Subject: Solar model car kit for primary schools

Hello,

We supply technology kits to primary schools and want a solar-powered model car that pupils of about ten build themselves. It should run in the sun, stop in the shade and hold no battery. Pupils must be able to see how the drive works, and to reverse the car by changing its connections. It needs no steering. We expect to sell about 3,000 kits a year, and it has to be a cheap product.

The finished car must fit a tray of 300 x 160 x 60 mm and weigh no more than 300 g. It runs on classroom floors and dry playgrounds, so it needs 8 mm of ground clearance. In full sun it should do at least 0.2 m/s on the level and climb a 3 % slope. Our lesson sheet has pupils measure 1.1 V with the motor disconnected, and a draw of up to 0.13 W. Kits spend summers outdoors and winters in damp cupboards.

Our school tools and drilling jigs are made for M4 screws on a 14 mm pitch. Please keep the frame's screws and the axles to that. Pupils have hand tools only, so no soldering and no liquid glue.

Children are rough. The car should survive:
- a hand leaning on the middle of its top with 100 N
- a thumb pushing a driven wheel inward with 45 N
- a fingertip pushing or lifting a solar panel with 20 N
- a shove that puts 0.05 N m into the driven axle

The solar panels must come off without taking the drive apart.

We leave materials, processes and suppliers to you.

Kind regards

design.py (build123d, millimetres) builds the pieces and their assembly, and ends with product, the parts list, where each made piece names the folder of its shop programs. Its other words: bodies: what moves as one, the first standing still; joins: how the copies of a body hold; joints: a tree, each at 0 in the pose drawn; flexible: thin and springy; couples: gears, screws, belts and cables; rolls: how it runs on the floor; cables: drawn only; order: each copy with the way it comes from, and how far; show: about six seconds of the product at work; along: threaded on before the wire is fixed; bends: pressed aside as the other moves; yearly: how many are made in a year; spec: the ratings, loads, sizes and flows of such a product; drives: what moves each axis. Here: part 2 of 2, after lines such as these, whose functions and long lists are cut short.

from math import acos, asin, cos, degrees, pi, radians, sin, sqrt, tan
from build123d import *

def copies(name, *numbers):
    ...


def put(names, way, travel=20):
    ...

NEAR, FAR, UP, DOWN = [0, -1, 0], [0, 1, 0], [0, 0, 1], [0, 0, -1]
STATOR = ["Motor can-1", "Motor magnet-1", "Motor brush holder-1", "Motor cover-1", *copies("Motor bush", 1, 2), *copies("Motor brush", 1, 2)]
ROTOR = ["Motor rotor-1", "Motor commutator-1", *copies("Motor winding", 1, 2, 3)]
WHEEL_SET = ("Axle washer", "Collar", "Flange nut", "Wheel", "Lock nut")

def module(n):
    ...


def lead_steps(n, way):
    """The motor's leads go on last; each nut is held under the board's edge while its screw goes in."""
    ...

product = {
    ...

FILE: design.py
    "order": [
        {"put": ["Middle rail-1"]},
        put(["Gear pin-1"], FAR),
        put(STATOR + ROTOR, NEAR),
        put(copies("Motor screw", 1, 2), FAR, 25),
        put(["Pinion-1"], FAR),
        put(["Thrust washer-1"], FAR, 25),
        put(["Double gear-1"], FAR, 25),
        {"group": "near side", "steps": [
            {"put": ["Near rail-1"]}, put(["Standoff-1"], NEAR), put(["Flange nut-5"], FAR),
            put(copies("Cross screw", 1, 2), NEAR, 55), put(copies("Spacer", 1, 2), FAR, 50)]},
        put(["@near side"], NEAR, 45),
        {"group": "geared axle", "steps": [{"put": ["Axle-1"]}, put(["Axle gear-1"], FAR, 70), put(["Set screw-1"], DOWN)]},
        put(["@geared axle"], FAR, 100),
        put(copies("Spacer", 3, 4), FAR, 30),
        {"group": "far side", "steps": [{"put": ["Far rail-1"]}, put(["Standoff-2"], FAR), put(["Flange nut-6"], NEAR)]},
        put(["@far side"], FAR, 65),
        put(copies("Nut", 1, 2), FAR),
        put(["Axle-2"], NEAR, 120),
        {"group": "modules", "steps": [
            {"put": module(1)}, put(["Series link-1"], UP), put(["Link screw-1"], UP), put(["Terminal post-1"], DOWN),
            put(module(2), DOWN), put(["Link screw-2"], UP), put(["Terminal post-2"], DOWN)]},
        {"group": "deck", "steps": [
            {"put": ["Deck-1"]},
            put(["Lower strip-1"], UP),
            put(["Wide washer-1"], UP), put(["Strip screw-1"], UP), put(["Nut-4"], DOWN),
            put(copies("Module pad", 1, 2), UP),
            put(["@modules"], UP),
            put(copies("Terminal washer", 1, 2), DOWN), put(copies("Module nut", 1, 2), DOWN),
            put(["Strip sleeve-1"], UP),
            put(["Upper strip-1"], UP),
            put(copies("Washer", 3, 4), UP), put(["Clamp screw-1", "Strip screw-2"], UP, 30), put(copies("Nut", 3, 5), DOWN),
        ]},
        put(["@deck"], UP, 45),
        put(["Washer-1"], NEAR), put(["Deck screw-1"], NEAR),
        put(["Washer-2"], FAR), put(["Deck screw-2"], FAR),
        *[put(copies(name, k, k + 2), way, 55) for k, way in ((1, NEAR), (2, FAR)) for name in WHEEL_SET],
        *lead_steps(1, NEAR), *lead_steps(2, FAR),
    ],
    "show": [{"move": {"driven axle": 720}, "seconds": 6, "steady": True}],
    "spec": {"size": [257, 140, 52], "grams": 277, "volts": 1.1, "watts": 0.13,
             "loads": [{"joint": "driven axle", "newton_metres": 0.05},  # spun up by a shove
                       {"on": "Clamp screw-1", "newtons": 100, "way": DOWN},  # a hand leans on it
                       {"on": "Lock nut-1", "newtons": 45, "way": FAR},  # a thumb pushes a driven wheel inward
                       *[{"on": "Cell board-1", "newtons": 20, "way": way} for way in (UP, NEAR)]]},  # a fingertip on a module
}
